Hand-over note after the visit to the flying club

The club lends racing craft to its pilots, and they crash them every week. It wants a 3-inch FPV racing quadcopter that it can open and repair at the field. We would build 200 a year.

What they ask for:

- Mass: 73 g without the battery, leads and solder included.
- Battery: their own three-cell packs, 380 mAh, 31 g, 11.4 V nominal and 13.05 V full, on XT30 plugs rated at 30 A.
- Flying: at least 4 minutes of mixed flying on a pack. Full thrust at least four times the ready-to-fly weight.
- Size: it goes into a case pocket 200 mm long, 190 mm wide and 90 mm high, with propellers and antennas fitted.
- Crashes: with the body held, 40 N up or down at any one motor must leave the frame straight. Landing upside down puts up to 100 N on the battery.
- Video: they keep their digital set. The camera is 14 mm wide with one M2 thread in each side. The transmitter has 3 mm mounting holes on a 25 mm square and runs on 5 V. Pilots set the camera by hand between 10 and 30 degrees up, and it has to stay there.
- Radio: a 2.4 GHz link.
- Repair: camera, transmitter and receiver must swap without soldering. The settings port must be within reach without taking the craft apart.
- Surroundings: dry weather, grass and dust.

On our side, we are a small workshop that cuts sheet and plate and assembles by hand. We cannot cut fibre laminate, and 200 a year will not carry dies or moulds.

The designer's answer:

**What loads a craft this light**

The pieces add up to about 78 g. Leads, solder and the controller's components add about 6 g, which makes 84 g. With the 31 g pack I size everything for 115 g, a weight of 0.115 × 9.81 = 1.13 N. Hovering then takes 0.28 N from each rotor, and the thrust target takes 1.13 N. A crash load of 40 N at one motor is far above either, so crashes size the frame.

**Four rotors in the case pocket**

The motors stand 105 mm apart nose to tail and 92.5 mm across. With 76 mm propellers that gives 181 × 168.5 mm overall, and 16.5 mm between the left and right discs. The pocket would allow spacings of 124 × 114 mm. The loaded length of an arm would then grow from 47.5 to about 62 mm. The crash stress would come close to yield, and the arm would keep less than half its stiffness. I stay with the short arms.

**Arms and body in one plate**

Separate arms could be replaced singly, but each needs an overlap and screws, and mass is the tightest target. I cut arms and body from one plate, 2.5 mm thick, with arms 5 mm wide. The weakest section is at the root of a rear arm: 40 N × 47.5 mm / 5.08 mm³ = 374 MPa. Aluminium 7075-T6 yields at about 500 MPa. Common 6061-T6, at about 275 MPa, would bend. So would a 2 mm plate of 7075, at about 590 MPa.

Carbon laminate would save about 10 g over the three plates, but we cannot cut it. Routing needs no die. The 3 mm cutter asks for inside corners of at least 1.5 mm, and the smallest in this plate is 2 mm. The top and lattice plates have corners of 1.1 mm, which take a 2 mm cutter.

**The battery on a deck**

A pack under the craft would need taller feet and would take every landing, so it rides on top. The top plate stands on three bought M2 standoffs, 25 mm long. With the 0.5 mm camera brackets the plates are 25.5 mm apart. The controller and its guard plate take 9 mm of that from below, and the transmitter with the receiver under it takes 12.5 mm from above, which leaves 4 mm. Standoffs of 22 mm would leave only 1 mm, and the top plate gives more than that when the craft lands on its battery.

The top plate is 7075-T6, 1.5 mm thick, with two windows under the pad and a pocket 0.7 mm deep in its underside. Under 100 N it bends between posts 59.5 mm apart: 100 × (59.5/4 − 47/8) = 900 N mm, on 3.04 mm³ beside a window, or about 300 MPa. In the same landing each arm end, about 8 g of the 84 g, pulls with only some 10 N.

A foam pad and a rubber band round both plates hold the pack. The plug stands in a slot at the tail.

**Turning the controller by 45 degrees**

The controller is a 31 mm FR4 board with all four speed controllers on it. Set square to the frame, its corner mounts would stand in line with the arms, just where the motor leads arrive. Turned by 45 degrees, each edge faces one arm and takes that motor's three leads.

Silicone grommets at the left, right and rear corners keep vibration from the motion sensor. The front corner has no mount. A 1 mm lattice plate, 2.8 mm above the board, guards it.

**Thrust against the plug's 30 A**

I buy complete 1103 outrunners of 7,500 rpm/V, which give 60 / (2π × 7,500) = 1.27 mN m per ampere. I estimate 1.9 N each at 31,500 rpm and 9.6 A, with 11 mN m left at the propeller after the motor's own losses. Four of them would draw 38 A, so the firmware has to hold the total to 30 A. That leaves about 1.9 × 7.5 / 9.6 = 1.5 N each, or about 5.3 times the weight.

Hovering needs about 11 × 0.28 / 1.9 = 1.6 mN m, against 5 mN m at the motor's lasting 4 A. Two ball bearings, 1.5 × 4 × 2 mm, carry each shaft, and a clip under the lower one takes the thrust. Two M2 screws 5 mm apart drive the propeller; at full torque each carries 11 / 5 = 2.2 N.

**Rotor speed meets arm frequency**

An arm's stiffness is about 12.8 N/mm. With 8 g at its end it rings near √(12,800 / 0.008) / 2π = 200 Hz. Hover speed is about 31,500 × √(0.28 / 1.9) = 12,100 rpm, which is also 200 Hz. Another 0.5 mm of plate would raise the frequency but add about 3.6 g. For now I keep the plate, with balanced motors, the grommets and a firmware filter, but the match stays open. Before release the arms' width or thickness has to change to move their frequency off hover speed. This is the first thing to measure in flight.

**A camera that turns by hand**

A fixed wedge would give one angle only. Instead, two brackets of 0.5 mm stainless steel 420, laser cut and bent, hang from the front standoffs and grip the camera's sides under its two M2 screws. A 0.5 mm shim on the rear standoff keeps the top plate level. The camera turns from 50 degrees down to 69 degrees up. Its 2.4 g, even 5 mm off the pivot, asks only 0.12 mN m of friction in level flight; crashes ask more.

**Four plugs between top and bottom**

The transmitter hangs under the top plate on four grommets, with the receiver taped beneath it. Harness, camera, receiver and radio antenna each end in a plug that is reached from the open sides. The camera's lead bows sideways, as slack for the tilt.

The motor leads run along the arms under tape. Each arm also carries a cable tie whose cut tail is the foot. The 18 AWG battery leads curl round the rear standoff, where a tie takes the pull of the plug.

**Building it and opening it again**

Motors and standoffs go onto the bottom plate first, then the controller. The motor and battery leads are soldered to it from above before the lattice plate covers them. The camera follows on its brackets, then the top plate with the transmitter already hung, then tape, feet, pad and band. Propellers go on last, after the motor test.

To open the craft, take off the band, three screws and the four plugs. The lattice plate also needs three nuts undone and the buzzer's silicone bead cut.

**Check against the brief**

One need outside the brief stays missed, the fuse called for below. It holds up the release, and so do the arms' frequency and the club's answer on mass.

- Mass, 73 g: missed, at about 84 g. The aluminium plates account for nearly all of the excess. Question for the club: will it take 84 g, or pay for carbon plates cut elsewhere, at about 74 g? The fuse and any stiffening of the arms come on top of either figure, and carbon plates would still have to be checked for the 40 N and the 100 N.
- Battery and plug: the XT30 is fitted, but the motors could draw 38 A. Its 30 A is kept only once the firmware limit is set and measured.
- Thrust, four times the weight: to be tested; estimate 5.3.
- Four minutes: to be tested. The pack allows an average of 0.38 × 60 / 4 = 5.7 A.
- Case pocket: met, at 181 × 168.5 × 83 mm in 200 × 190 × 90 mm.
- 40 N at a motor: not fully shown. The weakest arm section sees 374 MPa against about 500 MPa. The 2 mm corner there raises the local stress, so that peak has to be worked out and one plate gets a load test.
- 100 N on the battery: strength met by calculation, about 300 MPa of 500 MPa in the top plate. The plate gives about 1.7 mm in the middle, more than the 1 mm that 22 mm standoffs would leave under the receiver. The 25 mm standoffs leave 1 + 3 = 4 mm, still to be tested.
- Camera and transmitter mounts: met, with 14 mm between the brackets and an M2 screw each side, and grommets for 3 mm holes on a 25 mm square. The controller supplies the 5 V.
- Tilt of 10 to 30 degrees: range met; grip after a crash to be tested.
- 2.4 GHz link: fitted; range to be tested.
- Swaps without soldering: met for camera, transmitter and receiver. The controller and motors stay soldered.
- Settings port: it faces the open left rear side; to be tried with the club's cable.
- Grass and dust: to be tested. The motor bearings have only shields.
- Our workshop, 200 a year: routed plates and bent brackets need no dies or moulds of their own. The controller's FR4 is fibre laminate, so a board maker has to supply it.

There is no fuse or switch. Pulling the plug is the only hard cut. A short after a crash could set the pack on fire, so the red battery lead needs a fuse at the plug that carries 30 A; its type has to be worked out, and it adds mass. The plug stands between the rear propellers, so the pilot stops them with the radio's disarm switch before reaching in.

design.py (build123d, millimetres) builds the pieces and their assembly, and ends with product, the parts list, where each made piece names the folder of its shop programs. Its other words: bodies: what moves as one, the first standing still; joins: how the copies of a body hold; joints: a tree, each at 0 in the pose drawn; holds_by: the pair that keeps a setting, or hand, or load; stops: copies that meet at the end of a range; cables: drawn only; order: each copy with the way it comes from, and how far; show: about six seconds of the product at work; yearly: how many are made in a year; spec: the ratings, loads, sizes and flows of such a product; drives: what moves each axis; tools: tool points with their payload; balances: it walks, flies, swims or balances. Part 1 of 2:

FILE: design.py
"""A 3-inch FPV quadcopter. The nose points to -x, the left side to -y."""

from math import atan2, cos, degrees, hypot, radians, sin, sqrt, tan

from build123d import *


M2, M2_CORE, M2_PITCH, M2_CLEAR = 2, 1.6, 0.4, 2.2
GLUE_LINE = 0.02
UP = (Align.CENTER, Align.CENTER, Align.MIN)
DOWN = (Align.CENTER, Align.CENTER, Align.MAX)

# Rotors, in the order front left, front right, rear right, rear left
MOTOR_X, MOTOR_Y = 52.5, 46.25
ROTORS = ["front left", "front right", "rear right", "rear left"]
CORNERS = [(-1, -1), (-1, 1), (1, 1), (1, -1)]
BLADE_ANGLES = [121, 59, 125, 46]
ARM_ANGLES = [degrees(atan2(sy * MOTOR_Y, sx * MOTOR_X)) for sx, sy in CORNERS]
ARM_L = hypot(MOTOR_X, MOTOR_Y)

# Bottom plate
PLATE_Z, PLATE_T, PLATE_EDGE = 9.5, 2.5, 0.3
DECK = PLATE_Z + PLATE_T
ARM_W, PAD_D, PAD_BLEND, ARM_BLEND, CROTCH_R = 5, 14.5, 4, 10, 2
BODY_Y, LOBE_R, EYE_R = 13, 3.2, 3
TAIL_ROOT = (15, 12)
MOTOR_PCD, SHAFT_CLEAR = 9, 4.2  # the 1103 mount: 4 x M2 on a 9 mm circle
PLATE_WINDOWS = [(-23.5, 5, 18, 2), (0, 28, 13, 4)]  # x, length, width, corner radius

# Standoffs and top plate
FRONT_X, FRONT_Y, REAR_X = -29.5, 10, 30
POSTS = [(FRONT_X, -FRONT_Y), (FRONT_X, FRONT_Y), (REAR_X, 0)]
POST_L, POST_D, POST_WAIST, POST_END, POST_TAPER, POST_EDGE = 25, 3.5, 3, 5.2, 1.4, 0.15
POST_THREAD, POST_DRILL = 5, 6.5
BRACKET_T, BRACKET_R, BRACKET_W, BRACKET_EYE = 0.5, 0.8, 5.2, 2.1
TOP_Z, TOP_T = DECK + POST_L + BRACKET_T, 1.5
ROOF = TOP_Z + TOP_T
NOTCH_X, TAPER_X, FORK_X, FORK_Y, SLOT_X, SLOT_W = -24.5, 24, 42, 6.6, 34.6, 6
FOAM_X, FOAM_L, FOAM_W, FOAM_T, FOAM_R = 2, 47, 17, 2, 1
TOP_WINDOW, TOP_WINDOW_PITCH = (20, 13, 3), 23  # length, width and corner radius, under the pad
TOP_POCKET, TOP_POCKET_DEPTH = (48, 19, 3.5), 0.7  # it lightens the underside, between the video board's grommets

# Controller stack. The 25.5 mm whoop pattern stands at 45 degrees; its front corner has no screw.
FC_PITCH, FC_SIZE, FC_T, FC_TURN = 25.5, 31, 1.6, 45
FC_REACH = FC_PITCH / sqrt(2)
FC_CORNER, FC_HOLE, FC_MOUTH = 19.6, 3, 2
FC_POSTS = [(0, -FC_REACH), (FC_REACH, 0), (0, FC_REACH)]
NUT_AF, NUT_H, LOCK_NUT_H = 4, 1.6, 2.2
GROMMET_D, GROMMET_BORE, GROMMET_LOW, GROMMET_HIGH = 5, 2.1, 2, 2.8
FC_Z = DECK + NUT_H + GROMMET_LOW
LATTICE_Z, LATTICE_T, LATTICE_SIZE, LATTICE_EYE = FC_Z + FC_T + GROMMET_HIGH, 1, 26, 2.2
LATTICE_HUB, LATTICE_HOLE_D, LATTICE_HOLES, LATTICE_R = 3, 1.8, (-11.2, -14.2), 1.1
LATTICE_SIDE = [(0, 2.3), (6.8, 9), (0, 14.2), (-6.8, 9)]
LATTICE_END = [(2.3, 0), (9.2, -6.8), (9.2, 6.8)]

# Solder pads and sockets on the controller, in the board's own frame
PHASE_PADS, PHASE_HOLE, PAD_LINE = (2.4, 5.4, 8.4), 1, 14.1
BATTERY_PADS, BATTERY_HOLE, BATTERY_LINE = (-7.4, -2.8), 2, 13.2  # plus, minus
RECEIVER_PADS, BUZZER_PADS, SIGNAL_LINE, SIGNAL_HOLE = (10.5, 11.8, 13.1, 14.4), (-13.2, -14.4), -0.4, 0.6
USB_AT, USB_W, USB_H, USB_L = 5, 7.5, 2.5, 5  # micro USB B
HARNESS_AT, HARNESS_LINE = -5.5, 12.7
SH_PITCH, SH_W, SH_L, SH_H, SH_PLUG = 1, 6, 4.2, 2.9, (5, 1, 1.9)  # JST SH, four pins, keyed; what stands out of its plug
SH_MOUTH = SH_L / 2 + SH_PLUG[1]
UFL_W, UFL_H = 2.6, 1.9  # U.FL with its plug on

# Motor, 1103, bought complete; heights count from the pad
BASE_H, BASE_D, LUG_D, LUG_BLEND = 2.8, 7.4, 3.6, 1.1
TUBE_D, TUBE_TOP, TUBE_BORE, STATOR_SEAT_D = 4.96, 8, 3.3, 5.6
BEARING_D, BEARING_BORE, BEARING_W, BEARING_RACE = 4, 1.5, 2, 2.2  # 681XZZ
BEARING_ZS = (0.2, TUBE_TOP - BEARING_W)
STATOR_D, STATOR_H, STATOR_Z, STATOR_BORE, STATOR_YOKE, TEETH = 11, 3, 4.6, 5, 6.2, 9
TOOTH_W, SHOE_T, SLOT_GAP, COIL_T = 0.9, 0.4, 0.8, 0.6
BELL_D, RING_BORE, RING_Z, RING_H = 14.4, 13.2, 3.8, 4.8
POLES, AIR_GAP, MAGNET_ARC, MAGNET_H = 12, 0.2, 24, 3.5
CAP_Z, CAP_H, CAP_RIM, CAP_SEAT_D = RING_Z + RING_H, 2.2, 0.7, 10
CAP_CEILING, SPIGOT_H, SPIGOT_BORE, BOSS_D = 0.2, 0.8, 12.2, 2.8
COMB_W, COMB_H = 0.55, 0.8  # the teeth that space the magnets
VENTS, VENT_IN, VENT_OUT, SPOKE_W, VENT_R = 4, 3.9, 6, 2.6, 0.8  # two spokes back the propeller's threads
PROP_Z = CAP_Z + CAP_H
SHAFT_D, SHAFT_OUT = 1.5, 3.7  # T-mount: a 1.5 mm shaft between two M2 screws
SHAFT_TAIL, GROOVE_D, GROOVE_W, WASHER_T = 1.3, 1.2, 0.4, 0.2
CLIP_D, CLIP_T, CLIP_GAP = 3.25, 0.3, 1  # DIN 6799 for a 1.2 groove; it leaves the rotor 0.1 of end play
JOURNAL_D = SHAFT_D - 0.005  # it slides in both bearings, so the bell lifts off once the clip is out
CAP_BORE = JOURNAL_D - 0.005  # a light press fit through the whole boss
LEAD_IN = 0.15

# Propeller, 3 x 2 inch, bought
HUB_H, HUB_D, HUB_EAR, PROP_SCREWS, PROP_HOLE, PROP_BORE = 4, 6.2, 4.4, 5, M2_CLEAR, 1.55  # two screws, 2 deep in the cap, carry the torque
BLADE_CAMBER, TRAILING_EDGE, ROOT_BLEND = 0.04, 0.2, 0.8
AEROFOIL = [(0.02, 0.4), (0.1, 0.78), (0.3, 1), (0.6, 0.76), (0.85, 0.35), (1, 0)]  # share of the chord, share of the thickness
BLADE = [  # radius, leading edge (y, z), trailing edge (y, z), thickness
    (2.5, (2, 2.6), (-2, 1.5), 2.2),
    (5, (3.2, 3.3), (-2.8, 1), 2),
    (7.5, (4.5, 4.3), (-3.8, 0.6), 1.7),
    (11, (5.2, 4.7), (-4.9, 0.3), 1.35),
    (16, (5.4, 4.5), (-5.4, 0.2), 1.1),
    (22, (5.1, 4), (-5, 0.6), 0.9),
    (28, (4.4, 3.4), (-4.6, 0.8), 0.75),
    (32, (3.6, 2.9), (-4.2, 0.9), 0.65),
    (35, (2.3, 2.4), (-3.9, 1), 0.55),
    (36.8, (0.2, 1.9), (-3.6, 1), 0.45),
    (37.8, (-2.3, 1.3), (-3.4, 1), 0.3),
]

# Camera, 14 mm nano size
CAMERA_X, CAMERA_Z, CAMERA_TILT, CAMERA_W, CAMERA_H = -25.2, 27.8, 20, 14, 12
CAMERA_FACE, CAMERA_BACK, CAMERA_EAR, CAMERA_THREAD = 0.6, 4.6, 4.8, 3.1
CAMERA_BOARD, CAMERA_STEP, SEAM, CAMERA_R = 1, 3.8, 0.15, 0.8  # the board that closes the shell, and the line across its sides
CAMERA_SOCKET, CAMERA_SOCKET_Z = (1.1, 9, 3), -2.2  # with the lead's plug in
CAMERA_CHIPS, CAMERA_CHIP_ZS = (0.4, 1, 0.5), (0.2, 1.2, 2.2, 4.2)
LENS_D, BARREL_D, LENS_TIP, LENS_L, GLASS_D = 8.2, 7, 9.4, 2.8, 6
TILT_RANGE = (-70, 49)  # from the tilt as drawn: the lens meets the T antenna's hub below and the top plate above

# Video board, 25 mm pattern
VTX_X, VTX_PITCH, VTX_T, VTX_EYE, VTX_WAIST = 10, 25, 1, 2.75, 24
VTX_POSTS = [(VTX_X + sx * VTX_PITCH / 2, sy * VTX_PITCH / 2) for sx, sy in CORNERS]
DAMPER_D, DAMPER_LOW, DAMPER_HIGH = 5.1, 0.9, 3.7
VTX_Z = TOP_Z - DAMPER_HIGH - VTX_T
SHIELD_W, SHIELD_H, VTX_SLIT = 21.5, 2.5, 0.4
VTX_HARNESS, VTX_CAMERA, VTX_ANTENNA = ((SH_L - VTX_WAIST) / 2, 4.2), (1.5 - VTX_WAIST / 2, -3.2), ((VTX_WAIST - UFL_W) / 2, -5)  # its sockets
BUNDLE_SOCKET = (3, 7, 2.4)  # with the camera's plug in

# Receiver, buzzer and T antenna
RECEIVER_X, RECEIVER_TILT, RECEIVER_L, RECEIVER_W, RECEIVER_T, SHRINK_T = -0.5, 33, 15, 10, 1, 0.25
RECEIVER_START, RECEIVER_BOARD, RECEIVER_SOCKET = 4, 9.5, 6.3
BUZZER_D, BUZZER_H, BUZZER_Z, BUZZER_YAW = 9, 5.5, 22.6, 25
BEAD_D, BEAD_AT = 4.5, (15, 3.8)  # the adhesive that fixes the buzzer to the lattice plate's edge
DIPOLE_X, DIPOLE_Z, DIPOLE_L, DIPOLE_D, DIPOLE_HUB = -25.8, 16.2, 68, 1.2, (8, 20, 4)

# Battery plug (XT30) and its sleeve; depths count from the plug's mouth
PLUG_X, PLUG_Z, PLUG_LEAN = 42.3, 42.6, 14
PLUG_W, PLUG_T, PLUG_L, PLUG_R, PLUG_KEY, PLUG_WELL, PLUG_WALL = 10.2, 5.2, 11, 1, 1.5, 7.5, 0.6
PIN_PITCH, PIN_D, PIN_TIP, PIN_CUP = 5, 2, 1.2, 14
PLUG_SLEEVE = [  # depth, front, back, thickness, corner radius, all inside
    (7, -PLUG_W / 2, PLUG_W / 2, PLUG_T, PLUG_R),
    (PLUG_L, -PLUG_W / 2, PLUG_W / 2, PLUG_T, PLUG_R),
    (12.2, -4.3, 3.8, PLUG_T, 1.8),
    (16, -4.3, 3.8, PLUG_T, 1.8),
    (17.5, -3.8, 4.1, PLUG_T, 2),
    (27, -3.8, 4.1, PLUG_T, 2),
    (30, -2, 3.9, PLUG_T, 1.8),
]
CAPACITOR_D, CAPACITOR_L, CAPACITOR_PITCH, CAPACITOR_X, CAPACITOR_DEPTH = 5, 8, 2, -1.3, 19

# Cable ties, tape and band
TIE_W, TIE_T, TIE_HEAD, TIE_HEAD_H, TOOTH_PITCH = 2.4, 0.9, 4.4, 3.4, 1
FOOT_AT, FOOT_SPLAY, PLUG_TIE_Z, PLUG_TIE_LEAN, PLUG_TIE_TAIL = 56.5, 6, 32.2, 20, 5
TAPE_T, TAPE_CROWN = 0.15, 3.8
INNER_TAPE = [(29, 1.3), (45, 2)]  # distance from the middle, height over the arm
OUTER_TAPE = [(51, 1.6), (59, 1.6), (63, 3)]
BAND_X, BAND_W, BAND_T, BAND_GAP, BAND_SUNK, BAND_TWIST = 8.1, 1.2, 1, 0.4, 0.6, -360

# Video antenna, sleeved onto the tail of a tie
MAST_TIE_X, MAST_BACK, MAST_SIDE, MAST_ROOT, MAST_FOOT, MAST_L = 33.5, 12, 23, (1.2, -11.6, 0), 7, 40.5
MAST_SLEEVE = [(0, 0, 3.9), (12, 0, 3.8), (15, 0.5, 4.8), (16.5, 1, 5.6), (24.5, 1, 5.6), (26.5, 0.4, 4.5), (MAST_L, 0, 3.7)]  # height, offset, diameter
MAST_CUT = 25  # the slant of the sleeve's lower end
COAX_D, BALUN_D = 1.1, 2.8

# Leads: 26 AWG to the motors, 18 AWG from the pack, 30 AWG for signals
PHASE_D, POWER_D, SIGNAL_D, BUNDLE_D = 1.1, 2.2, 0.9, 2.2


def rounded(corners):
    """A face through (x, y, corner radius)."""
    with BuildLine(mode=Mode.PRIVATE) as line:
        FilletPolyline([c[:2] for c in corners], radius=[c[2] for c in corners], close=True)
    face = Face(line.wire())
    return face if face.normal_at().Z > 0 else -face


def both_sides(half):
    return half + [(x, -y, r) for x, y, r in reversed(half) if y]


def near(vertices, places, reach):
    return [v for v in vertices if any(hypot(v.X - x, v.Y - y) < reach for x, y in places)]


def drill_point(d):
    return d / 2 / tan(radians(59))


def turned(profile):
    """A solid of revolution about z through (radius, z)."""
    with BuildPart(mode=Mode.PRIVATE) as part:
        with BuildSketch(Plane.XZ):
            Polygon(*profile, align=None)
        revolve(axis=Axis.Z)
    return part.part


def ring(outer, bore, height):
    with BuildPart(mode=Mode.PRIVATE) as part:
        Cylinder(outer / 2, height, align=UP)
        Hole(bore / 2)
    return part.part


# Frame


def make_bottom_plate():
    motors = [(sx * MOTOR_X, sy * MOTOR_Y) for sx, sy in CORNERS]
    nose = FRONT_X - EYE_R
    with BuildPart() as plate:
        with BuildSketch() as outline:
            add(rounded(both_sides([(nose, BODY_Y, EYE_R), (TAIL_ROOT[0], BODY_Y, 0), (*TAIL_ROOT, 0), (REAR_X + 2 * EYE_R, 0, EYE_R)])))
            for angle in ARM_ANGLES[:2]:
                Rectangle(2 * ARM_L, ARM_W, rotation=angle)
            with Locations(*motors):
                Circle(PAD_D / 2)
            SlotCenterToCenter(2 * FC_REACH, 2 * LOBE_R, rotation=90)
            root = BODY_Y * MOTOR_X / MOTOR_Y
            spread = ARM_W / 2 * ARM_L / MOTOR_Y
            fillet(near(outline.vertices(), motors, PAD_D), PAD_BLEND)
            fillet(near(outline.vertices(), [(sx * (root - spread), sy * BODY_Y) for sx, sy in CORNERS], 0.5), ARM_BLEND)
            fillet(near(outline.vertices(), [(sx * LOBE_R, sy * BODY_Y) for sx, sy in CORNERS], 0.5), CROTCH_R)
            fillet(near(outline.vertices(), [(-root - spread, sy * BODY_Y) for sy in (-1, 1)], 0.5), CROTCH_R)
            fillet(near(outline.vertices(), [(TAIL_ROOT[0], sy * TAIL_ROOT[1]) for sy in (-1, 1)], ARM_W), CROTCH_R)
            for x, length, width, radius in PLATE_WINDOWS:
                with Locations((x, 0)):
                    RectangleRounded(length, width, radius, mode=Mode.SUBTRACT)
        extrude(amount=PLATE_T)
        chamfer(plate.faces().sort_by(Axis.Z)[-1].outer_wire().edges(), PLATE_EDGE)
        with Locations(*POSTS, *FC_POSTS, (-FC_REACH, 0)):
            Hole(M2_CLEAR / 2)
        with Locations(*[Location((*m, 0), angle) for m, angle in zip(motors, ARM_ANGLES)]):
            Hole(SHAFT_CLEAR / 2)
            with PolarLocations(MOTOR_PCD / 2, 4, 45):
                Hole(M2_CLEAR / 2)
    return plate.part


def make_top_plate():
    with BuildPart() as plate:
        with BuildSketch() as outline:
            add(rounded(both_sides([(NOTCH_X, FRONT_Y - EYE_R, 1.5), (FRONT_X, FRONT_Y - EYE_R, 0), (FRONT_X, BODY_Y, 0), (TAPER_X, BODY_Y, 0),
                                    (FORK_X, FORK_Y, 1), (FORK_X, SLOT_W / 2, 1), (SLOT_X, SLOT_W / 2, 1.1)])))
            with Locations(*POSTS[:2], *VTX_POSTS):
                Circle(EYE_R)
            fillet(near(outline.vertices(), VTX_POSTS, EYE_R + 0.1), EYE_R)
            with Locations((FOAM_X, 0)), GridLocations(TOP_WINDOW_PITCH, 0, 2, 1):
                RectangleRounded(*TOP_WINDOW, mode=Mode.SUBTRACT)
        extrude(amount=TOP_T)
        chamfer(plate.faces().sort_by(Axis.Z)[-1].outer_wire().edges(), PLATE_EDGE)
        with BuildSketch(), Locations((FOAM_X, 0)):
            RectangleRounded(*TOP_POCKET)
        extrude(amount=TOP_POCKET_DEPTH, mode=Mode.SUBTRACT)
        with Locations(*POSTS, *VTX_POSTS):
            Hole(M2_CLEAR / 2)
    return plate.part


def make_lattice_plate():
    eyes = [*FC_POSTS, (-FC_REACH, 0)]
    with BuildPart() as plate:
        with BuildSketch() as outline:
            Rectangle(LATTICE_SIZE, LATTICE_SIZE, rotation=FC_TURN)
            with Locations(*eyes):
                Circle(LATTICE_EYE)
            fillet(near(outline.vertices(), eyes, LATTICE_EYE + 0.1), EYE_R)
            with PolarLocations(0, 2):
                for window in (LATTICE_SIDE, LATTICE_END):
                    add(rounded([(*corner, LATTICE_R) for corner in window]), mode=Mode.SUBTRACT)
        extrude(amount=LATTICE_T)
        Hole(LATTICE_HUB / 2)
        with Locations(*eyes):
            Hole(M2_CLEAR / 2)
        with Locations(*[(x, 0) for x in LATTICE_HOLES]):
            Hole(LATTICE_HOLE_D / 2)
    return plate.part


def make_standoff():
    r, waist, core = POST_D / 2, POST_WAIST / 2, M2_CORE / 2
    half = [(0, POST_DRILL + drill_point(M2_CORE)), (core, POST_DRILL), (core, POST_THREAD), (M2 / 2, POST_THREAD), (M2 / 2, 0),
            (r - POST_EDGE, 0), (r, POST_EDGE), (r, POST_END), (waist, POST_END + POST_TAPER)]
    with BuildPart() as post:
        with BuildSketch(Plane.XZ):
            Polygon(*half, *[(x, POST_L - z) for x, z in reversed(half)], align=None)
        revolve(axis=Axis.Z)
    return post.part


def make_right_bracket():
    """Origin on the standoff's top. The flange lies under the top plate, and the tab hangs beside the camera."""
    x, z, inner = CAMERA_X - FRONT_X, CAMERA_Z - DECK - POST_L, CAMERA_W / 2 - FRONT_Y
    knee = inner + BRACKET_T + BRACKET_R
    with BuildPart() as bracket:
        with BuildSketch():
            add(rounded([(0, knee, 0), (x + BRACKET_W / 2, knee, 0), (x + BRACKET_W / 2, BRACKET_EYE, 1), (0, BRACKET_EYE, 0)]))
            Circle(BRACKET_EYE)
            Circle(M2_CLEAR / 2, mode=Mode.SUBTRACT)
        extrude(amount=BRACKET_T)
        with BuildSketch(Plane.YZ.offset(x)):
            with Locations((knee, -BRACKET_R)):
                Circle(BRACKET_R + BRACKET_T)
                Circle(BRACKET_R, mode=Mode.SUBTRACT)
                Rectangle(BRACKET_W, BRACKET_W, align=(Align.MAX, Align.MIN), mode=Mode.INTERSECT)
        extrude(amount=BRACKET_W / 2, both=True)
        with BuildSketch(Plane.XZ.offset(-inner)):
            with Locations((x, z)):
                Rectangle(BRACKET_W, -z - BRACKET_R, align=(Align.CENTER, Align.MIN))
                Circle(BRACKET_W / 2)
                Circle(M2_CLEAR / 2, mode=Mode.SUBTRACT)
        extrude(amount=-BRACKET_T)
    return bracket.part


def make_left_bracket():
    with BuildPart() as bracket:
        add(make_right_bracket())
        mirror(about=Plane.XZ, mode=Mode.REPLACE)
    return bracket.part


def make_battery_pad():
    with BuildPart() as pad:
        with BuildSketch():
            RectangleRounded(FOAM_L, FOAM_W, FOAM_R)
        extrude(amount=FOAM_T)
    return pad.part


# Motor


def make_motor_base():
    seat, bore, lower = BEARING_D / 2, TUBE_BORE / 2, BEARING_ZS[0] + BEARING_W
    with BuildPart() as base:
        with BuildSketch() as foot:
            Circle(BASE_D / 2)
            for angle in (45, -45):
                SlotCenterToCenter(MOTOR_PCD, LUG_D, rotation=angle)
            fillet(near(foot.vertices(), [(0, 0)], BASE_D / 2 + 0.1), LUG_BLEND)
        extrude(amount=BASE_H)
        add(turned([(0, BASE_H), (STATOR_SEAT_D / 2, BASE_H), (STATOR_SEAT_D / 2, STATOR_Z), (TUBE_D / 2, STATOR_Z),
                    (TUBE_D / 2, TUBE_TOP - LEAD_IN), (TUBE_D / 2 - LEAD_IN, TUBE_TOP), (0, TUBE_TOP)]))
        add(turned([(0, 0), (seat + LEAD_IN, 0), (seat, LEAD_IN), (seat, lower), (bore, lower), (bore, BEARING_ZS[1]), (seat, BEARING_ZS[1]),
                    (seat, TUBE_TOP - LEAD_IN / 2), (seat + LEAD_IN / 2, TUBE_TOP), (0, TUBE_TOP)]), mode=Mode.SUBTRACT)
        with PolarLocations(MOTOR_PCD / 2, 4, 45):
            Hole(M2 / 2)
    return base.part


def make_stator_core():
    with BuildPart() as core:
        with BuildSketch():
            Circle(STATOR_D / 2)
            Circle(STATOR_D / 2 - SHOE_T, mode=Mode.SUBTRACT)
            with PolarLocations(STATOR_D / 2, TEETH, 180 / TEETH):
                Rectangle(4 * SHOE_T, SLOT_GAP, mode=Mode.SUBTRACT)
            with PolarLocations(0, TEETH):
                Rectangle(STATOR_D / 2 - SHOE_T / 2, TOOTH_W, align=(Align.MIN, Align.CENTER))
            Circle(STATOR_YOKE / 2)
            Circle(STATOR_BORE / 2, mode=Mode.SUBTRACT)
        extrude(amount=STATOR_H)
    return core.part


def make_winding():
    """Nine coils, linked under the yoke."""
    start, end = STATOR_YOKE / 2 + 0.05, STATOR_D / 2 - SHOE_T - 0.15
    with BuildPart() as coil:
        with BuildSketch(Plane.YZ.offset(start)):
            with Locations((0, STATOR_H / 2)):
                RectangleRounded(TOOTH_W + 2 * COIL_T, STATOR_H + 2 * COIL_T, COIL_T)
                Rectangle(TOOTH_W, STATOR_H, mode=Mode.SUBTRACT)
        extrude(amount=end - start)
    with BuildPart() as winding:
        with PolarLocations(0, TEETH):
            add(coil.part)
        with Locations((0, 0, -COIL_T - 0.2)):
            add(ring(STATOR_YOKE + 2.6, STATOR_YOKE + 0.6, COIL_T))
    return winding.part


def make_bearing_outer():
    """Outer ring with its two shields."""
    race, shield, sunk = BEARING_D / 2 - 0.4, BEARING_RACE / 2 + 0.05, 0.15
    return turned([(shield, sunk), (race, sunk), (race, 0), (BEARING_D / 2, 0), (BEARING_D / 2, BEARING_W), (race, BEARING_W),
                   (race, BEARING_W - sunk), (shield, BEARING_W - sunk)])


def make_shaft():
    r, groove, top, tip = JOURNAL_D / 2, GROOVE_D / 2, PROP_Z + SHAFT_OUT, -SHAFT_TAIL
    return turned([(0, tip), (r - LEAD_IN, tip), (r, tip + LEAD_IN), (r, -GROOVE_W), (groove, -GROOVE_W), (groove, 0), (r, 0), (r, top - LEAD_IN), (r - LEAD_IN, top), (0, top)])


def make_shaft_clip():
    with BuildPart() as clip:
        with BuildSketch():
            Circle(CLIP_D / 2)
            Circle(GROOVE_D / 2, mode=Mode.SUBTRACT)
            Rectangle(CLIP_D, CLIP_GAP, align=(Align.MIN, Align.CENTER), mode=Mode.SUBTRACT)
        extrude(amount=CLIP_T)
    return clip.part


def make_flux_ring():
    with BuildPart() as flux:
        Cylinder(BELL_D / 2, RING_H, align=UP)
        Hole(RING_BORE / 2)
        chamfer(flux.edges().filter_by(GeomType.CIRCLE), LEAD_IN)
    return flux.part


def make_magnet():
    inner, outer = STATOR_D / 2 + AIR_GAP, RING_BORE / 2 - GLUE_LINE
    with BuildPart() as magnet:
        with BuildSketch(Plane.XZ):
            Polygon((inner, 0), (outer, 0), (outer, MAGNET_H), (inner, MAGNET_H), align=None)
        revolve(axis=Axis.Z, revolution_arc=MAGNET_ARC)
    return magnet.part


def make_bell_cap():
    """Origin on the shoulder that meets the flux ring. The boss grips the shaft and stands on the upper bearing's inner ring."""
    spigot, bore, foot = RING_BORE / 2 - GLUE_LINE, CAP_BORE / 2, TUBE_TOP - CAP_Z
    with BuildPart() as cap:
        with BuildSketch(Plane.XZ):
            Polygon((bore, foot), (BEARING_RACE / 2, foot), (BOSS_D / 2, foot + 2 * LEAD_IN), (BOSS_D / 2, CAP_CEILING), (SPIGOT_BORE / 2, CAP_CEILING),
                    (SPIGOT_BORE / 2, -SPIGOT_H - COMB_H), (spigot, -SPIGOT_H - COMB_H), (spigot, 0), (BELL_D / 2, 0), (BELL_D / 2, CAP_RIM),
                    (CAP_SEAT_D / 2, CAP_H), (bore, CAP_H), align=None)
        revolve(axis=Axis.Z)
        with BuildSketch(Plane.XY.offset(-SPIGOT_H)):
            Circle(BELL_D / 2)
            with PolarLocations(spigot, POLES, (MAGNET_ARC + 360 / POLES) / 2):
                Rectangle(RING_BORE - SPIGOT_BORE + COMB_W, COMB_W, mode=Mode.SUBTRACT)
        extrude(amount=-COMB_H, mode=Mode.SUBTRACT)
        with BuildSketch() as vents:
            Circle(VENT_OUT)
            Circle(VENT_IN, mode=Mode.SUBTRACT)
            with PolarLocations(0, VENTS):
                Rectangle(BELL_D, SPOKE_W, align=(Align.MIN, Align.CENTER), mode=Mode.SUBTRACT)
            fillet(vents.vertices(), VENT_R)
        extrude(amount=CAP_H, mode=Mode.SUBTRACT)
        with PolarLocations(PROP_SCREWS / 2, 2):
            Hole(M2 / 2)
    return cap.part


# Propeller


def blade_section(row):
    """A cambered aerofoil with a round nose and a thin trailing edge."""
    radius, lead, trail, thickness = row
    nose, chord = Vector(radius, *lead), Vector(0, *trail) - Vector(0, *lead)
    up = chord.cross(Vector(1, 0, 0)).normalized()

    def skin(side):
        return [nose + chord * s + up * (4 * BLADE_CAMBER * chord.length * s * (1 - s) + side * (share * thickness + (1 - share) * s * TRAILING_EDGE) / 2) for s, share in AEROFOIL]

    points, steps = [*reversed(skin(1)), nose, *skin(-1)], [sqrt(s) for s, _ in AEROFOIL]
    return Face(Wire([Edge.make_spline(points, parameters=[*(-t for t in reversed(steps)), 0, *steps]), Edge.make_line(points[-1], points[0])]))


def make_ccw_propeller():
    with BuildPart() as blade:
        loft([blade_section(row) for row in BLADE])
    with BuildPart() as propeller:
        with BuildSketch(Plane.XY.offset(-ROOT_BLEND)):
            SlotCenterToCenter(PROP_SCREWS, HUB_EAR)
        extrude(amount=HUB_H + 2 * ROOT_BLEND)
        with PolarLocations(0, 2):
            add(blade.part)
        fillet([e for e in propeller.edges().filter_by(GeomType.BSPLINE) if abs(e.center().X) < PROP_SCREWS], ROOT_BLEND)
        with Locations((0, 0, -ROOT_BLEND), (0, 0, HUB_H)):
            Cylinder(PROP_SCREWS + ROOT_BLEND, ROOT_BLEND, align=UP, mode=Mode.SUBTRACT)
        Cylinder(HUB_D / 2, HUB_H, align=UP)
        Hole(PROP_BORE / 2)
        with PolarLocations(PROP_SCREWS / 2, 2):
            Hole(PROP_HOLE / 2)
    return propeller.part


def make_cw_propeller():
    with BuildPart() as propeller:
        add(make_ccw_propeller())
        mirror(about=Plane.XZ, mode=Mode.REPLACE)
    return propeller.part


# Electronics


def phase_pad(motor, k):
    """Each motor's three pads lie on the board's edge that faces its arm, next to the side corner."""
    along = PHASE_PADS[k]
    return [(-PAD_LINE, -along), (along, PAD_LINE), (PAD_LINE, along), (-along, -PAD_LINE)][motor]


def make_controller():
    with BuildPart() as board:
        with BuildSketch():
            Rectangle(FC_SIZE, FC_SIZE)
            Rectangle(2 * FC_CORNER, 2 * FC_CORNER, rotation=45, mode=Mode.INTERSECT)
            with PolarLocations(FC_REACH, 4, 45):
                Circle(FC_HOLE / 2, mode=Mode.SUBTRACT)
                Rectangle(FC_HOLE, FC_MOUTH, align=(Align.MIN, Align.CENTER), mode=Mode.SUBTRACT)
        extrude(amount=FC_T)
        with Locations(*[phase_pad(motor, k) for motor in range(4) for k in range(3)]):
            Hole(PHASE_HOLE / 2)
        with Locations(*[(BATTERY_LINE, v) for v in BATTERY_PADS]):
            Hole(BATTERY_HOLE / 2)
        with Locations(*[(SIGNAL_LINE, v) for v in RECEIVER_PADS + BUZZER_PADS]):
            Hole(SIGNAL_HOLE / 2)
    return board.part


def make_grommet(outer, low, board, high):
    with BuildPart() as grommet:
        Cylinder(outer / 2, low + board + high, align=UP)
        fillet(grommet.edges().filter_by(GeomType.CIRCLE), 0.4)
        with Locations((0, 0, low)):
            add(ring(outer + 1, FC_HOLE, board), mode=Mode.SUBTRACT)
        Hole(GROMMET_BORE / 2)
    return grommet.part


def make_usb_socket():
    """Micro USB B; the mouth is at y = 0 and faces -y."""
    with BuildPart() as socket:
        with BuildSketch(Plane.XZ) as shell:
            add(rounded([(USB_W / 2, USB_H, 0.5), (-USB_W / 2, USB_H, 0.5), (-USB_W / 2, 0.9, 0.5), (0.9 - USB_W / 2, 0, 0.5), (USB_W / 2 - 0.9, 0, 0.5), (USB_W / 2, 0.9, 0.5)]))
        extrude(amount=-USB_L)
        extrude(offset(shell.sketch, -0.3, mode=Mode.PRIVATE), amount=-3.5, mode=Mode.SUBTRACT)
        with Locations((0, 2.2, 1.6)):
            Box(5, 2.8, 0.6)
    return socket.part


def make_sh_socket():
    """JST SH with its plug in, standing on a board; the wires leave toward +y."""
    with BuildPart() as socket:
        Box(SH_W, SH_L, SH_H, align=UP)
        with Locations((0, SH_MOUTH, SH_H / 2)):
            Box(*SH_PLUG, align=(Align.CENTER, Align.MAX, Align.CENTER))
    return socket.part


def make_ufl_socket():
    """U.FL with its plug on, standing on a board; the lead leaves toward +x."""
    with BuildPart() as socket:
        Box(UFL_W, UFL_W, 0.4, align=UP)
        Cylinder(1, UFL_H, align=UP)
        with Locations((0, 0, UFL_H)):
            Box(UFL_W, 1.4, 1.3, align=(Align.MIN, Align.CENTER, Align.MAX))
    return socket.part


def make_bundle_socket():
    with BuildPart() as socket:
        Box(*BUNDLE_SOCKET, align=UP)
        chamfer(socket.edges().group_by(Axis.Z)[-1], 0.2)
    return socket.part


def make_video_board():
    with BuildPart() as board:
        with BuildSketch() as outline:
            Rectangle(VTX_WAIST, VTX_WAIST)
            with GridLocations(VTX_PITCH, VTX_PITCH, 2, 2):
                Circle(VTX_EYE)
            fillet([v for v in outline.vertices() if abs(max(abs(v.X), abs(v.Y)) - VTX_WAIST / 2) < 0.01], 6)
            with PolarLocations(VTX_PITCH / sqrt(2), 4, 45):
                Rectangle(2 * VTX_EYE, VTX_SLIT, align=(Align.MIN, Align.CENTER), mode=Mode.SUBTRACT)
        extrude(amount=VTX_T)
        with GridLocations(VTX_PITCH, VTX_PITCH, 2, 2):
            Hole(FC_HOLE / 2)
    return board.part


def make_video_shield():
    room = 0.6
    with BuildPart() as shield:
        with BuildSketch():
            Rectangle(SHIELD_W, SHIELD_W)
            with GridLocations(VTX_PITCH, VTX_PITCH, 2, 2):
                Circle(DAMPER_D / 2 + 1, mode=Mode.SUBTRACT)
            with Locations((VTX_HARNESS[0], 0)):
                Rectangle(SH_L + room, SHIELD_W, mode=Mode.SUBTRACT)
            with Locations(VTX_ANTENNA):
                Rectangle(UFL_W + room, UFL_W + room, mode=Mode.SUBTRACT)
        extrude(amount=SHIELD_H)
        chamfer(shield.edges().group_by(Axis.Z)[-1], 0.2)
    return shield.part


def make_video_socket():
    """The five-pin USB socket on the video board's right edge."""
    with BuildPart() as socket:
        Box(4.6, (VTX_WAIST - SHIELD_W) / 2, 1.8, align=(Align.CENTER, Align.MAX, Align.MIN))
        with Locations((0, 0, 0.9)):
            Box(2.2, 1.6, 1.1, mode=Mode.SUBTRACT)
            with GridLocations(3.4, 0, 2, 1):
                Box(0.6, 0.8, 0.8, mode=Mode.SUBTRACT)
    return socket.part


def make_camera():
    """Origin on the pivot; it looks along -x."""
    behind = (Align.MIN, Align.CENTER, Align.CENTER)
    with BuildPart() as camera:
        with BuildSketch(Plane.YZ.offset(CAMERA_FACE)):
            RectangleRounded(CAMERA_W, CAMERA_H, CAMERA_R)
        extrude(amount=CAMERA_BACK - CAMERA_FACE)
        with BuildSketch(Plane.YZ.offset(CAMERA_BACK - CAMERA_BOARD)):
            Rectangle(CAMERA_W, CAMERA_H)
            RectangleRounded(CAMERA_W - 2 * SEAM, CAMERA_H - 2 * SEAM, CAMERA_R - SEAM, mode=Mode.SUBTRACT)
        extrude(amount=-SEAM, mode=Mode.SUBTRACT)
        with Locations((CAMERA_FACE, 0, CAMERA_STEP)), GridLocations(0, CAMERA_W, 1, 2):
            Box(CAMERA_BACK - CAMERA_BOARD - CAMERA_FACE, 2 * SEAM, SEAM, align=behind, mode=Mode.SUBTRACT)
        Cylinder(CAMERA_EAR / 2, CAMERA_W, rotation=(90, 0, 0))
        with BuildSketch(Plane.XY):
            Polygon((CAMERA_FACE, 0), (CAMERA_FACE, LENS_D / 2), (-LENS_L, LENS_D / 2), (-LENS_L, BARREL_D / 2), (LENS_L - LENS_TIP, BARREL_D / 2), (LENS_L - LENS_TIP, LENS_D / 2),
                    (0.3 - LENS_TIP, LENS_D / 2), (-LENS_TIP, LENS_D / 2 - 0.3), (-LENS_TIP, GLASS_D / 2), (1 - LENS_TIP, GLASS_D / 2), (1 - LENS_TIP, 0), align=None)
        revolve(axis=Axis.X)
        with Locations((CAMERA_BACK, 0, CAMERA_SOCKET_Z)):
            Box(*CAMERA_SOCKET, align=behind)
        with Locations(*[(CAMERA_BACK, 0, z) for z in CAMERA_CHIP_ZS]), GridLocations(0, CAMERA_W - 3, 1, 2):
            Box(*CAMERA_CHIPS, align=behind)
        with Locations(Plane.XZ.offset(CAMERA_W / 2), Plane.ZX.offset(CAMERA_W / 2)):
            Cylinder(M2 / 2, CAMERA_THREAD, align=DOWN, mode=Mode.SUBTRACT)
    return camera.part


def make_lens():
    with BuildPart() as lens:
        with BuildSketch():
            with BuildLine():
                Polyline((-0.3 - LENS_TIP, 0), (1 - LENS_TIP, 0), (1 - LENS_TIP, GLASS_D / 2), (0.4 - LENS_TIP, GLASS_D / 2))
                TangentArc((-0.3 - LENS_TIP, 0), (0.4 - LENS_TIP, GLASS_D / 2), tangent=(0, 1))
            make_face()
        revolve(axis=Axis.X)
    return lens.part


def make_receiver():
    """It lies along +x. The tongue for the antenna's socket stands out of the sleeve"""
    with BuildPart() as receiver:
        Box(RECEIVER_BOARD, RECEIVER_W - 2 * SHRINK_T, RECEIVER_T, align=(Align.MIN, Align.CENTER, Align.MIN))
        Box(UFL_W, RECEIVER_W / 2 + UFL_W + SHRINK_T, RECEIVER_T, align=Align.MIN)
        with Locations((RECEIVER_SOCKET, -2.2, RECEIVER_T)):
            Box(3.8, 3.8, 0.8, align=UP)
    return receiver.part


def make_receiver_sleeve():
    """Clear heat-shrink, pinched shut at its left end, and flat on top where it is taped to the video board."""
    run, drop = RECEIVER_L * cos(radians(RECEIVER_TILT)), RECEIVER_L * sin(radians(RECEIVER_TILT))
    with BuildPart() as sleeve:
        with BuildSketch(Plane.XZ) as side:
            add(rounded([(0, 0, 0.3), (run, -drop, 1), (run + 3.2, -drop / 2, 2), (run + 1.5, 0, 1)]))
        extrude(amount=RECEIVER_W / 2, both=True)
        with BuildSketch(Plane.XZ.offset(RECEIVER_W / 2 - SHRINK_T)):
            offset(side.sketch, -SHRINK_T)
        extrude(amount=-RECEIVER_W, mode=Mode.SUBTRACT)
    return sleeve.part


def make_buzzer():
    """Its back lies against the rear grommet."""
    with BuildPart() as buzzer:
        Cylinder(BUZZER_D / 2, BUZZER_H, align=UP)
        fillet(buzzer.edges().sort_by(Axis.Z)[-1], 0.3)
        with Locations((0, 0, BUZZER_H)):
            Hole(0.8, 1.5)
    return buzzer.part


def make_buzzer_glue():
    """A bead round the buzzer's rim and the lattice plate's edge, clear of the lock nut; in the craft's frame."""
    with BuildPart() as bead:
        with Locations((*BEAD_AT, LATTICE_Z + LATTICE_T)):
            Sphere(BEAD_D / 2)
        add(BUZZER * make_buzzer(), mode=Mode.SUBTRACT)
        add(Pos(0, 0, LATTICE_Z) * make_lattice_plate(), mode=Mode.SUBTRACT)
    return bead.part


def make_dipole_hub():
    """Origin between the front standoffs, which it hugs from behind."""
    length, width, height = DIPOLE_HUB
    with BuildPart() as hub:
        with BuildSketch(Plane.XZ):
            with Locations((0.6, 0)):
                RectangleRounded(length, height, 1.2, align=(Align.MIN, Align.CENTER))
            with Locations((DIPOLE_X - FRONT_X, 0)):
                Circle(DIPOLE_D / 2, mode=Mode.SUBTRACT)
        extrude(amount=width / 2, both=True)
        with GridLocations(0, 2 * FRONT_Y, 1, 2):
            Hole(POST_D / 2 + GLUE_LINE)
    return hub.part


def make_dipole():
    with BuildPart() as wire:
        Cylinder(DIPOLE_D / 2, DIPOLE_L, rotation=(90, 0, 0))
        fillet(wire.edges().filter_by(GeomType.CIRCLE), 0.3)
    return wire.part


def make_plug():
    """XT30 male housing, keyed by the two larger chamfers at its minus pin; the mouth is at z = 0."""
    with BuildPart() as plug:
        with BuildSketch() as mouth:
            Rectangle(PLUG_W, PLUG_T)
            chamfer(mouth.vertices().group_by(Axis.X)[0], PLUG_KEY)
            chamfer(mouth.vertices().group_by(Axis.X)[-1], PLUG_R)
        extrude(amount=-PLUG_L)
        extrude(offset(mouth.sketch, -PLUG_WALL, mode=Mode.PRIVATE), amount=-PLUG_WELL, mode=Mode.SUBTRACT)
        with GridLocations(PIN_PITCH, 0, 2, 1):
            Hole(PIN_D / 2)
    return plug.part


def make_plug_pin():
    with BuildPart() as pin:
        Cylinder(PIN_D / 2, PIN_CUP - PIN_TIP, align=DOWN)
        fillet(pin.edges().sort_by(Axis.Z)[-1], 0.6)
    return pin.part


def sleeve_section(row, wall):
    depth, front, back, thick, radius = row
    with BuildSketch(Plane.XY.offset(-depth), mode=Mode.PRIVATE) as section:
        with Locations(((front + back) / 2, 0)):
            RectangleRounded(back - front + 2 * wall, thick + 2 * wall, radius + wall)
    return section.sketch.face()


def make_plug_sleeve():
    with BuildPart() as sleeve:
        loft([sleeve_section(row, SHRINK_T) for row in PLUG_SLEEVE], ruled=True)
        loft([sleeve_section(row, 0) for row in PLUG_SLEEVE], ruled=True, mode=Mode.SUBTRACT)
    return sleeve.part


def make_capacitor():
    """With its legs and the solder that ends them."""
    with BuildPart() as can:
        Cylinder(CAPACITOR_D / 2, CAPACITOR_L, align=DOWN)
        fillet(can.edges().filter_by(GeomType.CIRCLE), 0.4)
        for side in (-1, 1):
            end = (side * PIN_PITCH / 2 - CAPACITOR_X, 0, CAPACITOR_DEPTH - PIN_CUP)
            for x, _, z in ((side * CAPACITOR_PITCH / 2, 0, 0), end):
                with BuildSketch(Plane.XY.offset(z)), Locations((x, 0)):
                    Circle(0.25)
            loft()
            with Locations(end):
                Cone(0.4, PIN_D / 2, 1, align=DOWN)
    return can.part


def make_video_antenna():
    """Coaxial whip with its balun, in the mast's frame."""
    with BuildPart() as antenna:
        with Locations((0.3, -0.45)):
            Cylinder(COAX_D / 2, MAST_L - 1, align=UP)
        with Locations((0.8, -1.2, MAST_SLEEVE[3][0])):
            Cylinder(BALUN_D / 2, MAST_SLEEVE[4][0] - MAST_SLEEVE[3][0], align=UP)
    return antenna.part


def make_mast_sleeve():
    with BuildPart() as sleeve:
        for height, shift, d in MAST_SLEEVE:
            with BuildSketch(Plane.XY.offset(height)):
                with Locations((0.7 * shift, -0.7 * shift)):
                    Circle(d / 2)
        loft(ruled=True)
        add(make_video_antenna(), mode=Mode.SUBTRACT)
        with Locations((0, 0.2 + TIE_T / 2)):
            Box(TIE_W, TIE_T, MAST_L, align=UP, mode=Mode.SUBTRACT)
        with Locations((0, 0, MAST_L)):
            Hole(MAST_SLEEVE[-1][2] / 2 - SHRINK_T, 1)
        split(bisect_by=Plane(Pos(MAST_SLEEVE[0][2] / 2, 0, 0.1) * Rot(0, MAST_CUT, 0)))
    return sleeve.part


# Ties, tape and band


def tape_section(height, wall):
    """Across the arm and its three leads, from the arm's underside."""
    w, crown = ARM_W / 2 + wall, TAPE_CROWN / 2 + wall
    top, small = PLATE_T + height + wall, wall + 0.02
    return rounded([(w, -wall, small), (w, PLATE_T + 0.2, 0.4 + wall), (crown, top, 0.6 + wall), (-crown, top, 0.6 + wall), (-w, PLATE_T + 0.2, 0.4 + wall), (-w, -wall, small)])


def make_inner_tape():
    with BuildPart() as tape:
        loft([Plane.YZ.offset(x) * tape_section(height, TAPE_T) for x, height in INNER_TAPE])
        loft([Plane.YZ.offset(x) * tape_section(height, 0) for x, height in INNER_TAPE], mode=Mode.SUBTRACT)
    return tape.part


def make_outer_tape():
    """It goes round the arm, and runs on over the leads as they climb to the motor."""
    with BuildPart() as tape:
        loft([Plane.YZ.offset(x) * tape_section(height, TAPE_T) for x, height in OUTER_TAPE], ruled=True)
        loft([Plane.YZ.offset(x) * tape_section(height, 0) for x, height in OUTER_TAPE], ruled=True, mode=Mode.SUBTRACT)
        with Locations((OUTER_TAPE[1][0], 0, PLATE_T)):
            Box(PAD_D, PAD_D, PAD_D, align=(Align.MIN, Align.CENTER, Align.MAX), mode=Mode.SUBTRACT)
    return tape.part


def make_foot():
    """A cable tie round the arm, its head underneath and its cut tail on the floor; origin under the arm."""
    side, splay = ARM_W / 2 + TAPE_T, tan(radians(FOOT_SPLAY))
    toe = side + (PLATE_Z + PLATE_T) * splay
    with BuildPart() as tie:
        with BuildSketch(Plane.YZ):
            add(tape_section(OUTER_TAPE[0][1], TAPE_T + TIE_T))
            Polygon((side, PLATE_T), (toe, -PLATE_Z), (toe + TIE_T, -PLATE_Z), (side + TIE_T, PLATE_T), align=None)
            with Locations(*[(toe - h * splay, h - PLATE_Z) for h in (TOOTH_PITCH * (k + 1) for k in range(5))]):
                RegularPolygon(0.18, 4, mode=Mode.SUBTRACT)
            add(tape_section(OUTER_TAPE[0][1], TAPE_T), mode=Mode.SUBTRACT)
        extrude(amount=TIE_W / 2, both=True)
        with BuildSketch(Plane.XY.offset(-TAPE_T - 0.05)):
            with Locations((0, side + TIE_T)):
                RectangleRounded(TIE_HEAD, TIE_HEAD, 0.5)
        extrude(amount=-TIE_HEAD_H)
    return tie.part


def make_plug_tie():
    """Round the rear standoff and the plug's sleeve; origin on the standoff's axis."""
    lean, plug, skew = radians(PLUG_TIE_LEAN), radians(PLUG_LEAN), radians(PLUG_TIE_LEAN - PLUG_LEAN)
    _, front, back, thick, radius = PLUG_SLEEVE[2]
    post = (REAR_X - PLUG_X) * cos(plug) - (PLUG_TIE_Z - PLUG_Z) * sin(plug)
    nose, side = -POST_D / 2 / cos(lean) - TIE_W / 2 * tan(lean), thick / 2 + SHRINK_T
    tail = (back + SHRINK_T - post) / cos(skew) + TIE_W / 2 * tan(skew)
    with BuildPart() as tie:
        with BuildSketch():
            inside = rounded(both_sides([(nose, POST_D / 2, 1.4), (front - post, side, 3), (tail, side, radius + SHRINK_T)]))
            offset(inside, TIE_T)
            add(inside, mode=Mode.SUBTRACT)
            with Locations((tail + 0.1, -1.5)):
                Rectangle(TIE_HEAD_H + PLUG_TIE_TAIL, TIE_T, align=(Align.MIN, Align.CENTER))
        extrude(amount=TIE_W / 2, both=True)
        with BuildSketch(Plane.YZ.offset(tail + 0.3)):
            with Locations((-1.5, 0)):
                RectangleRounded(TIE_HEAD, TIE_HEAD, 0.5)
        extrude(amount=TIE_HEAD_H)
    return tie.part


def make_mast_tie():
    """Round the top plate's tail; its own tail is the antenna's mast. Origin in the middle of the plate."""
    under = -(TOP_T / 2 + TIE_W / 2 * sin(radians(MAST_BACK))) / cos(radians(MAST_BACK))
    edge = BODY_Y - (BODY_Y - FORK_Y) * (MAST_TIE_X - TIE_W / 2 - 0.2 - TAPER_X) / (FORK_X - TAPER_X)
    mast = Plane(origin=MAST_ROOT).rotated((MAST_SIDE, 0, 0))
    with BuildPart() as tie:
        with BuildSketch(Plane.YZ):
            inside = rounded([(-edge, under, 0.2), (4.5, under, 3), (edge, -3.8, 1.6), (edge, 3.2, 3.4), (-edge, 1.8, 1)])
            offset(inside, TIE_T)
            add(inside, mode=Mode.SUBTRACT)
        extrude(amount=TIE_W / 2, both=True)
        with BuildSketch(mast.offset(0.8)):
            with Locations((0, 0.2 + TIE_T / 2)):
                RectangleRounded(TIE_HEAD, TIE_HEAD, 0.5)
        extrude(amount=TIE_HEAD_H)
        with BuildSketch(Plane(mast.from_local_coords((0, 0.2 + TIE_T, 0)), x_dir=(1, 0, 0), z_dir=-mast.y_dir)):
            top = MAST_FOOT + MAST_L
            add(rounded([(-TIE_W / 2, 0, 0), (TIE_W / 2, 0, 0), (TIE_W / 2, top, 0), (0, top + 3, 0.4), (-TIE_W / 2, top, 0)]))
        extrude(amount=TIE_T)
    return tie.part

def make_band():
    """One rubber band, looped twice round both plates and into the pad; each turn twists once on the left side."""
    pad, steps = ROOF + FOAM_T - BAND_SUNK, 12
    with BuildPart() as band:
        for start in (-BAND_W - BAND_GAP / 2, BAND_GAP / 2):
            board = max(FC_SIZE / sqrt(2) - BAND_X - start, BODY_Y + 0.8)
            inside = rounded(both_sides([(PLATE_Z, BODY_Y + 0.4, 0), (FC_Z, board, 0), (FC_Z + FC_T, board, 0), (ROOF, BODY_Y, 0), (pad, FOAM_W / 2, 0)]))
            with BuildSketch(Plane.ZY.offset(-start)):
                offset(inside, BAND_T)
                add(inside, mode=Mode.SUBTRACT)
            extrude(amount=-BAND_W)
            foot, head = Vector(start + BAND_W / 2, -board, FC_Z + FC_T), Vector(start + BAND_W / 2, -BODY_Y, ROOF)
            run, length = Plane(foot, x_dir=(1, 0, 0), z_dir=head - foot).offset(BAND_T), (head - foot).length - 3 * BAND_T
            with Locations(run), Locations((0, -BAND_T / 2)):
                Box(BAND_W + BAND_GAP, 2 * BAND_T, length, align=UP, mode=Mode.SUBTRACT)
            for k in range(steps + 1):
                with BuildSketch(run.offset(length * k / steps)), Locations((0, -BAND_T / 2)):
                    Rectangle(BAND_W, BAND_T, rotation=BAND_TWIST * k / steps)
            loft()
        with Locations((0, 0, PLATE_Z)):
            Box(BAND_W, BODY_Y, BAND_T, align=DOWN)
    return band.part


# Screws and nuts


def make_screw(length, head_d, head_h, domed):
    with BuildPart() as screw:
        with BuildSketch(Plane.XZ):
            with BuildLine():
                r, crown = head_d / 2, (M2 / 2 if domed else head_d / 2 - LEAD_IN, head_h)
                rim = (r, 0.2 if domed else head_h - LEAD_IN)
                Polyline(crown, (0, head_h), (0, -length), (M2_CORE / 2, -length), (M2 / 2, 0.2 - length), (M2 / 2, 0), (r, 0), rim)
                RadiusArc(rim, crown, -1.4) if domed else Line(rim, crown)
            make_face()
        revolve(axis=Axis.Z)
        with BuildSketch(Plane.XY.offset(head_h)):
            RegularPolygon(0.65 if domed else 0.75, 6, major_radius=False)
        extrude(amount=-0.6 * head_h, mode=Mode.SUBTRACT)
    return screw.part


def make_nut(height):
    with BuildPart() as nut:
        with BuildSketch():
            RegularPolygon(NUT_AF / 2, 6, major_radius=False)
        extrude(amount=NUT_H)
        r = NUT_AF / 2
        add(turned([(0, 0), (r, 0), (r + 0.4, 0.3), (r + 0.4, NUT_H - 0.3), (r, NUT_H), (0, NUT_H)]), mode=Mode.INTERSECT)
        if height > NUT_H:
            Cylinder(r - 0.1, height, align=UP)
            fillet(nut.edges().sort_by(Axis.Z)[-1], 0.4)
        Hole(M2 / 2)
    return nut.part


# Where things stand

FLIP = Rot(180, 0, 0)
ARMS = [Pos(0, 0, PLATE_Z) * Rot(0, 0, angle) for angle in ARM_ANGLES]
MOTORS = [arm * Pos(ARM_L, 0, PLATE_T) for arm in ARMS]
BELLS = [Pos(sx * MOTOR_X, sy * MOTOR_Y, DECK) * Rot(0, 0, angle) for (sx, sy), angle in zip(CORNERS, BLADE_ANGLES)]
CONTROLLER = Pos(0, 0, FC_Z) * Rot(0, 0, FC_TURN)
CAMERA = Pos(CAMERA_X, 0, CAMERA_Z) * Rot(0, CAMERA_TILT, 0)
VIDEO = Pos(VTX_X, 0, VTX_Z)
RECEIVER = Pos(RECEIVER_X, 0, VTX_Z) * Rot(0, RECEIVER_TILT, 0) * Pos(RECEIVER_START, 0, SHRINK_T)
HARNESS_SOCKET = CONTROLLER * Pos(HARNESS_AT, HARNESS_LINE, 0) * Rot(0, 180, 0)
VIDEO_HARNESS = VIDEO * Pos(*VTX_HARNESS, VTX_T) * Rot(0, 0, 90)
VIDEO_CAMERA, VIDEO_ANTENNA = VIDEO * Pos(*VTX_CAMERA, VTX_T), VIDEO * Pos(*VTX_ANTENNA, VTX_T)
RECEIVER_PLUG = RECEIVER * Pos(RECEIVER_SOCKET, (RECEIVER_W - SH_L) / 2 - SHRINK_T, RECEIVER_T)
RECEIVER_ANTENNA = RECEIVER * Pos(UFL_W / 2, (RECEIVER_W + UFL_W) / 2 + SHRINK_T, 0) * FLIP
BUZZER = Pos(FC_REACH, 0, BUZZER_Z) * Rot(0, 0, -BUZZER_YAW) * Pos(0, GROMMET_D / 2, 0) * Rot(-90, 0, 0)
PLUG = Pos(PLUG_X, 0, PLUG_Z) * Rot(0, PLUG_LEAN, 0)
MAST_TIE = Pos(MAST_TIE_X, 0, TOP_Z + TOP_T / 2) * Rot(0, MAST_BACK, 0)
MAST = MAST_TIE * Pos(*MAST_ROOT) * Rot(MAST_SIDE, 0, 0) * Pos(0, 0, MAST_FOOT)

BUTTON_HEAD, CAP_HEAD = (3.5, 1.3, True), (3.8, 2, False)
FRAME_SCREW_L, STACK_SCREW_L, VIDEO_SCREW_L, MOTOR_SCREW_L, CAMERA_SCREW_L = 6, 14, 10, 5, 3

if __name__ == "__main__":
    standoff, base, core, winding = make_standoff(), make_motor_base(), make_stator_core(), make_winding()
    outer_ring, inner_ring = make_bearing_outer(), ring(BEARING_RACE, BEARING_BORE, BEARING_W)
    shaft, washer, clip = make_shaft(), ring(BEARING_RACE + 0.2, SHAFT_D + 0.05, WASHER_T), make_shaft_clip()
    flux_ring, magnet, cap = make_flux_ring(), make_magnet(), make_bell_cap()
    cw_propeller, ccw_propeller = make_cw_propeller(), make_ccw_propeller()
    grommet = make_grommet(GROMMET_D, GROMMET_LOW, FC_T, GROMMET_HIGH)
    damper = make_grommet(DAMPER_D, DAMPER_LOW, VTX_T, DAMPER_HIGH)
    short_screw, stack_screw, video_screw = (make_screw(length, *BUTTON_HEAD) for length in (FRAME_SCREW_L, STACK_SCREW_L, VIDEO_SCREW_L))
    motor_screw, camera_screw = make_screw(MOTOR_SCREW_L, *CAP_HEAD), make_screw(CAMERA_SCREW_L, *CAP_HEAD)
    nut, lock_nut, pin = make_nut(NUT_H), make_nut(LOCK_NUT_H), make_plug_pin()
    sh_socket, ufl_socket = make_sh_socket(), make_ufl_socket()
    inner_tape, outer_tape, foot = make_inner_tape(), make_outer_tape(), make_foot()
    assembly = Compound(children=[
        Pos(0, 0, PLATE_Z) * make_bottom_plate(),  # Bottom plate-1
        Pos(0, 0, TOP_Z) * make_top_plate(),  # Top plate-1
        *[Pos(x, y, DECK) * standoff for x, y in POSTS],  # Standoff
        Pos(REAR_X, 0, DECK + POST_L) * ring(POST_D, M2_CLEAR, BRACKET_T),  # Shim-1
        *[Pos(x, y, z) * way * short_screw for z, way in ((PLATE_Z, FLIP), (ROOF, Location())) for x, y in POSTS],  # Frame screw
        Pos(FOAM_X, 0, ROOF) * make_battery_pad(),  # Battery pad-1
        Pos(BAND_X, 0, 0) * make_band(),  # Battery band-1
        *[motor * base for motor in MOTORS],  # Motor base
        *[motor * Rot(0, 0, 45 + 90 * k) * Pos(MOTOR_PCD / 2, 0, -PLATE_T) * FLIP * motor_screw for motor in MOTORS for k in range(4)],  # Motor screw
        *[motor * Pos(0, 0, STATOR_Z) * core for motor in MOTORS],  # Stator core
        *[motor * Pos(0, 0, STATOR_Z) * winding for motor in MOTORS],  # Winding
        *[motor * Pos(0, 0, z) * outer_ring for motor in MOTORS for z in BEARING_ZS],  # Bearing outer ring
        *[bell * Pos(0, 0, z) * inner_ring for bell in BELLS for z in BEARING_ZS],  # Bearing inner ring
        *[bell * shaft for bell in BELLS],  # Shaft
        *[bell * washer for bell in BELLS],  # Shaft washer
        *[bell * Pos(0, 0, -GROOVE_W) * clip for bell in BELLS],  # Shaft clip
        *[bell * Pos(0, 0, RING_Z) * flux_ring for bell in BELLS],  # Flux ring
        *[bell * Rot(0, 0, 360 / POLES * k) * Pos(0, 0, CAP_Z - SPIGOT_H - MAGNET_H) * magnet for bell in BELLS for k in range(POLES)],  # Magnet
        *[bell * Pos(0, 0, CAP_Z) * cap for bell in BELLS],  # Bell cap
        *[bell * Pos(0, 0, PROP_Z) * cw_propeller for bell in BELLS[::2]],  # CW propeller
        *[bell * Pos(0, 0, PROP_Z) * ccw_propeller for bell in BELLS[1::2]],  # CCW propeller
        *[bell * Pos(side * PROP_SCREWS / 2, 0, PROP_Z + HUB_H) * short_screw for bell in BELLS for side in (-1, 1)],  # Propeller screw
        *[arm * inner_tape for arm in ARMS],  # Inner tape
        *[arm * outer_tape for arm in ARMS],  # Outer tape
        *[arm * Pos(FOOT_AT, 0, 0) * Rot(0, 0, 180 * (sx * sy > 0)) * foot for arm, (sx, sy) in zip(ARMS, CORNERS)],  # Foot
        *[Pos(x, y, PLATE_Z) * FLIP * stack_screw for x, y in FC_POSTS],  # Stack screw
        *[Pos(x, y, DECK) * nut for x, y in FC_POSTS],  # Stack nut
        *[Pos(x, y, DECK + NUT_H) * grommet for x, y in FC_POSTS],  # Grommet
        CONTROLLER * make_controller(),  # Controller-1
        CONTROLLER * Pos(USB_AT, -FC_SIZE / 2 - 0.3, FC_T) * make_usb_socket(),  # USB socket-1
        HARNESS_SOCKET * sh_socket,  # Harness socket-1
        Pos(0, 0, LATTICE_Z) * make_lattice_plate(),  # Lattice plate-1
        *[Pos(x, y, LATTICE_Z + LATTICE_T) * lock_nut for x, y in FC_POSTS],  # Lock nut
        *[Pos(x, y, VTX_Z - DAMPER_LOW) * FLIP * lock_nut for x, y in VTX_POSTS],  # Lock nut
        *[Pos(x, y, ROOF) * video_screw for x, y in VTX_POSTS],  # Video screw
        *[Pos(x, y, VTX_Z - DAMPER_LOW) * damper for x, y in VTX_POSTS],  # Video grommet
        VIDEO * make_video_board(),  # Video board-1
        VIDEO * Pos(0, 0, VTX_T) * make_video_shield(),  # Video shield-1
        VIDEO * Pos(4, VTX_WAIST / 2, VTX_T) * make_video_socket(),  # Video socket-1
        VIDEO_HARNESS * sh_socket,  # Video harness socket-1
        VIDEO_CAMERA * make_bundle_socket(),  # Video camera socket-1
        VIDEO_ANTENNA * ufl_socket,  # Video antenna socket-1
        Pos(*POSTS[0], DECK + POST_L) * make_left_bracket(),  # Left bracket-1
        Pos(*POSTS[1], DECK + POST_L) * make_right_bracket(),  # Right bracket-1
        CAMERA * make_camera(),  # Camera-1
        CAMERA * make_lens(),  # Lens-1
        *[CAMERA * Rot(side * 90, 0, 0) * Pos(0, 0, CAMERA_W / 2 + BRACKET_T) * camera_screw for side in (1, -1)],  # Camera screw
        RECEIVER * make_receiver(),  # Receiver-1
        RECEIVER_PLUG * sh_socket,  # Receiver socket-1
        RECEIVER_ANTENNA * ufl_socket,  # Receiver antenna socket-1
        Pos(RECEIVER_X, 0, VTX_Z) * make_receiver_sleeve(),  # Receiver sleeve-1
        Pos(FRONT_X, 0, DIPOLE_Z) * make_dipole_hub(),  # Dipole hub-1
        Pos(DIPOLE_X, 0, DIPOLE_Z) * make_dipole(),  # Dipole-1
        BUZZER * make_buzzer(),  # Buzzer-1
        make_buzzer_glue(),  # Buzzer glue-1
        PLUG * make_plug(),  # Battery plug-1
        *[PLUG * Pos(side * PIN_PITCH / 2, 0, -PIN_TIP) * pin for side in (-1, 1)],  # Plug pin
        PLUG * Pos(CAPACITOR_X, 0, -CAPACITOR_DEPTH) * make_capacitor(),  # Capacitor-1
        PLUG * make_plug_sleeve(),  # Plug sleeve-1
        Pos(REAR_X, 0, PLUG_TIE_Z) * Rot(0, PLUG_TIE_LEAN, 0) * make_plug_tie(),  # Plug tie-1
        MAST_TIE * make_mast_tie(),  # Mast tie-1
        MAST * make_video_antenna(),  # Video antenna-1
        MAST * make_mast_sleeve(),  # Mast sleeve-1
    ])


def at(place, *point):
    return (place * Pos(*point)).position
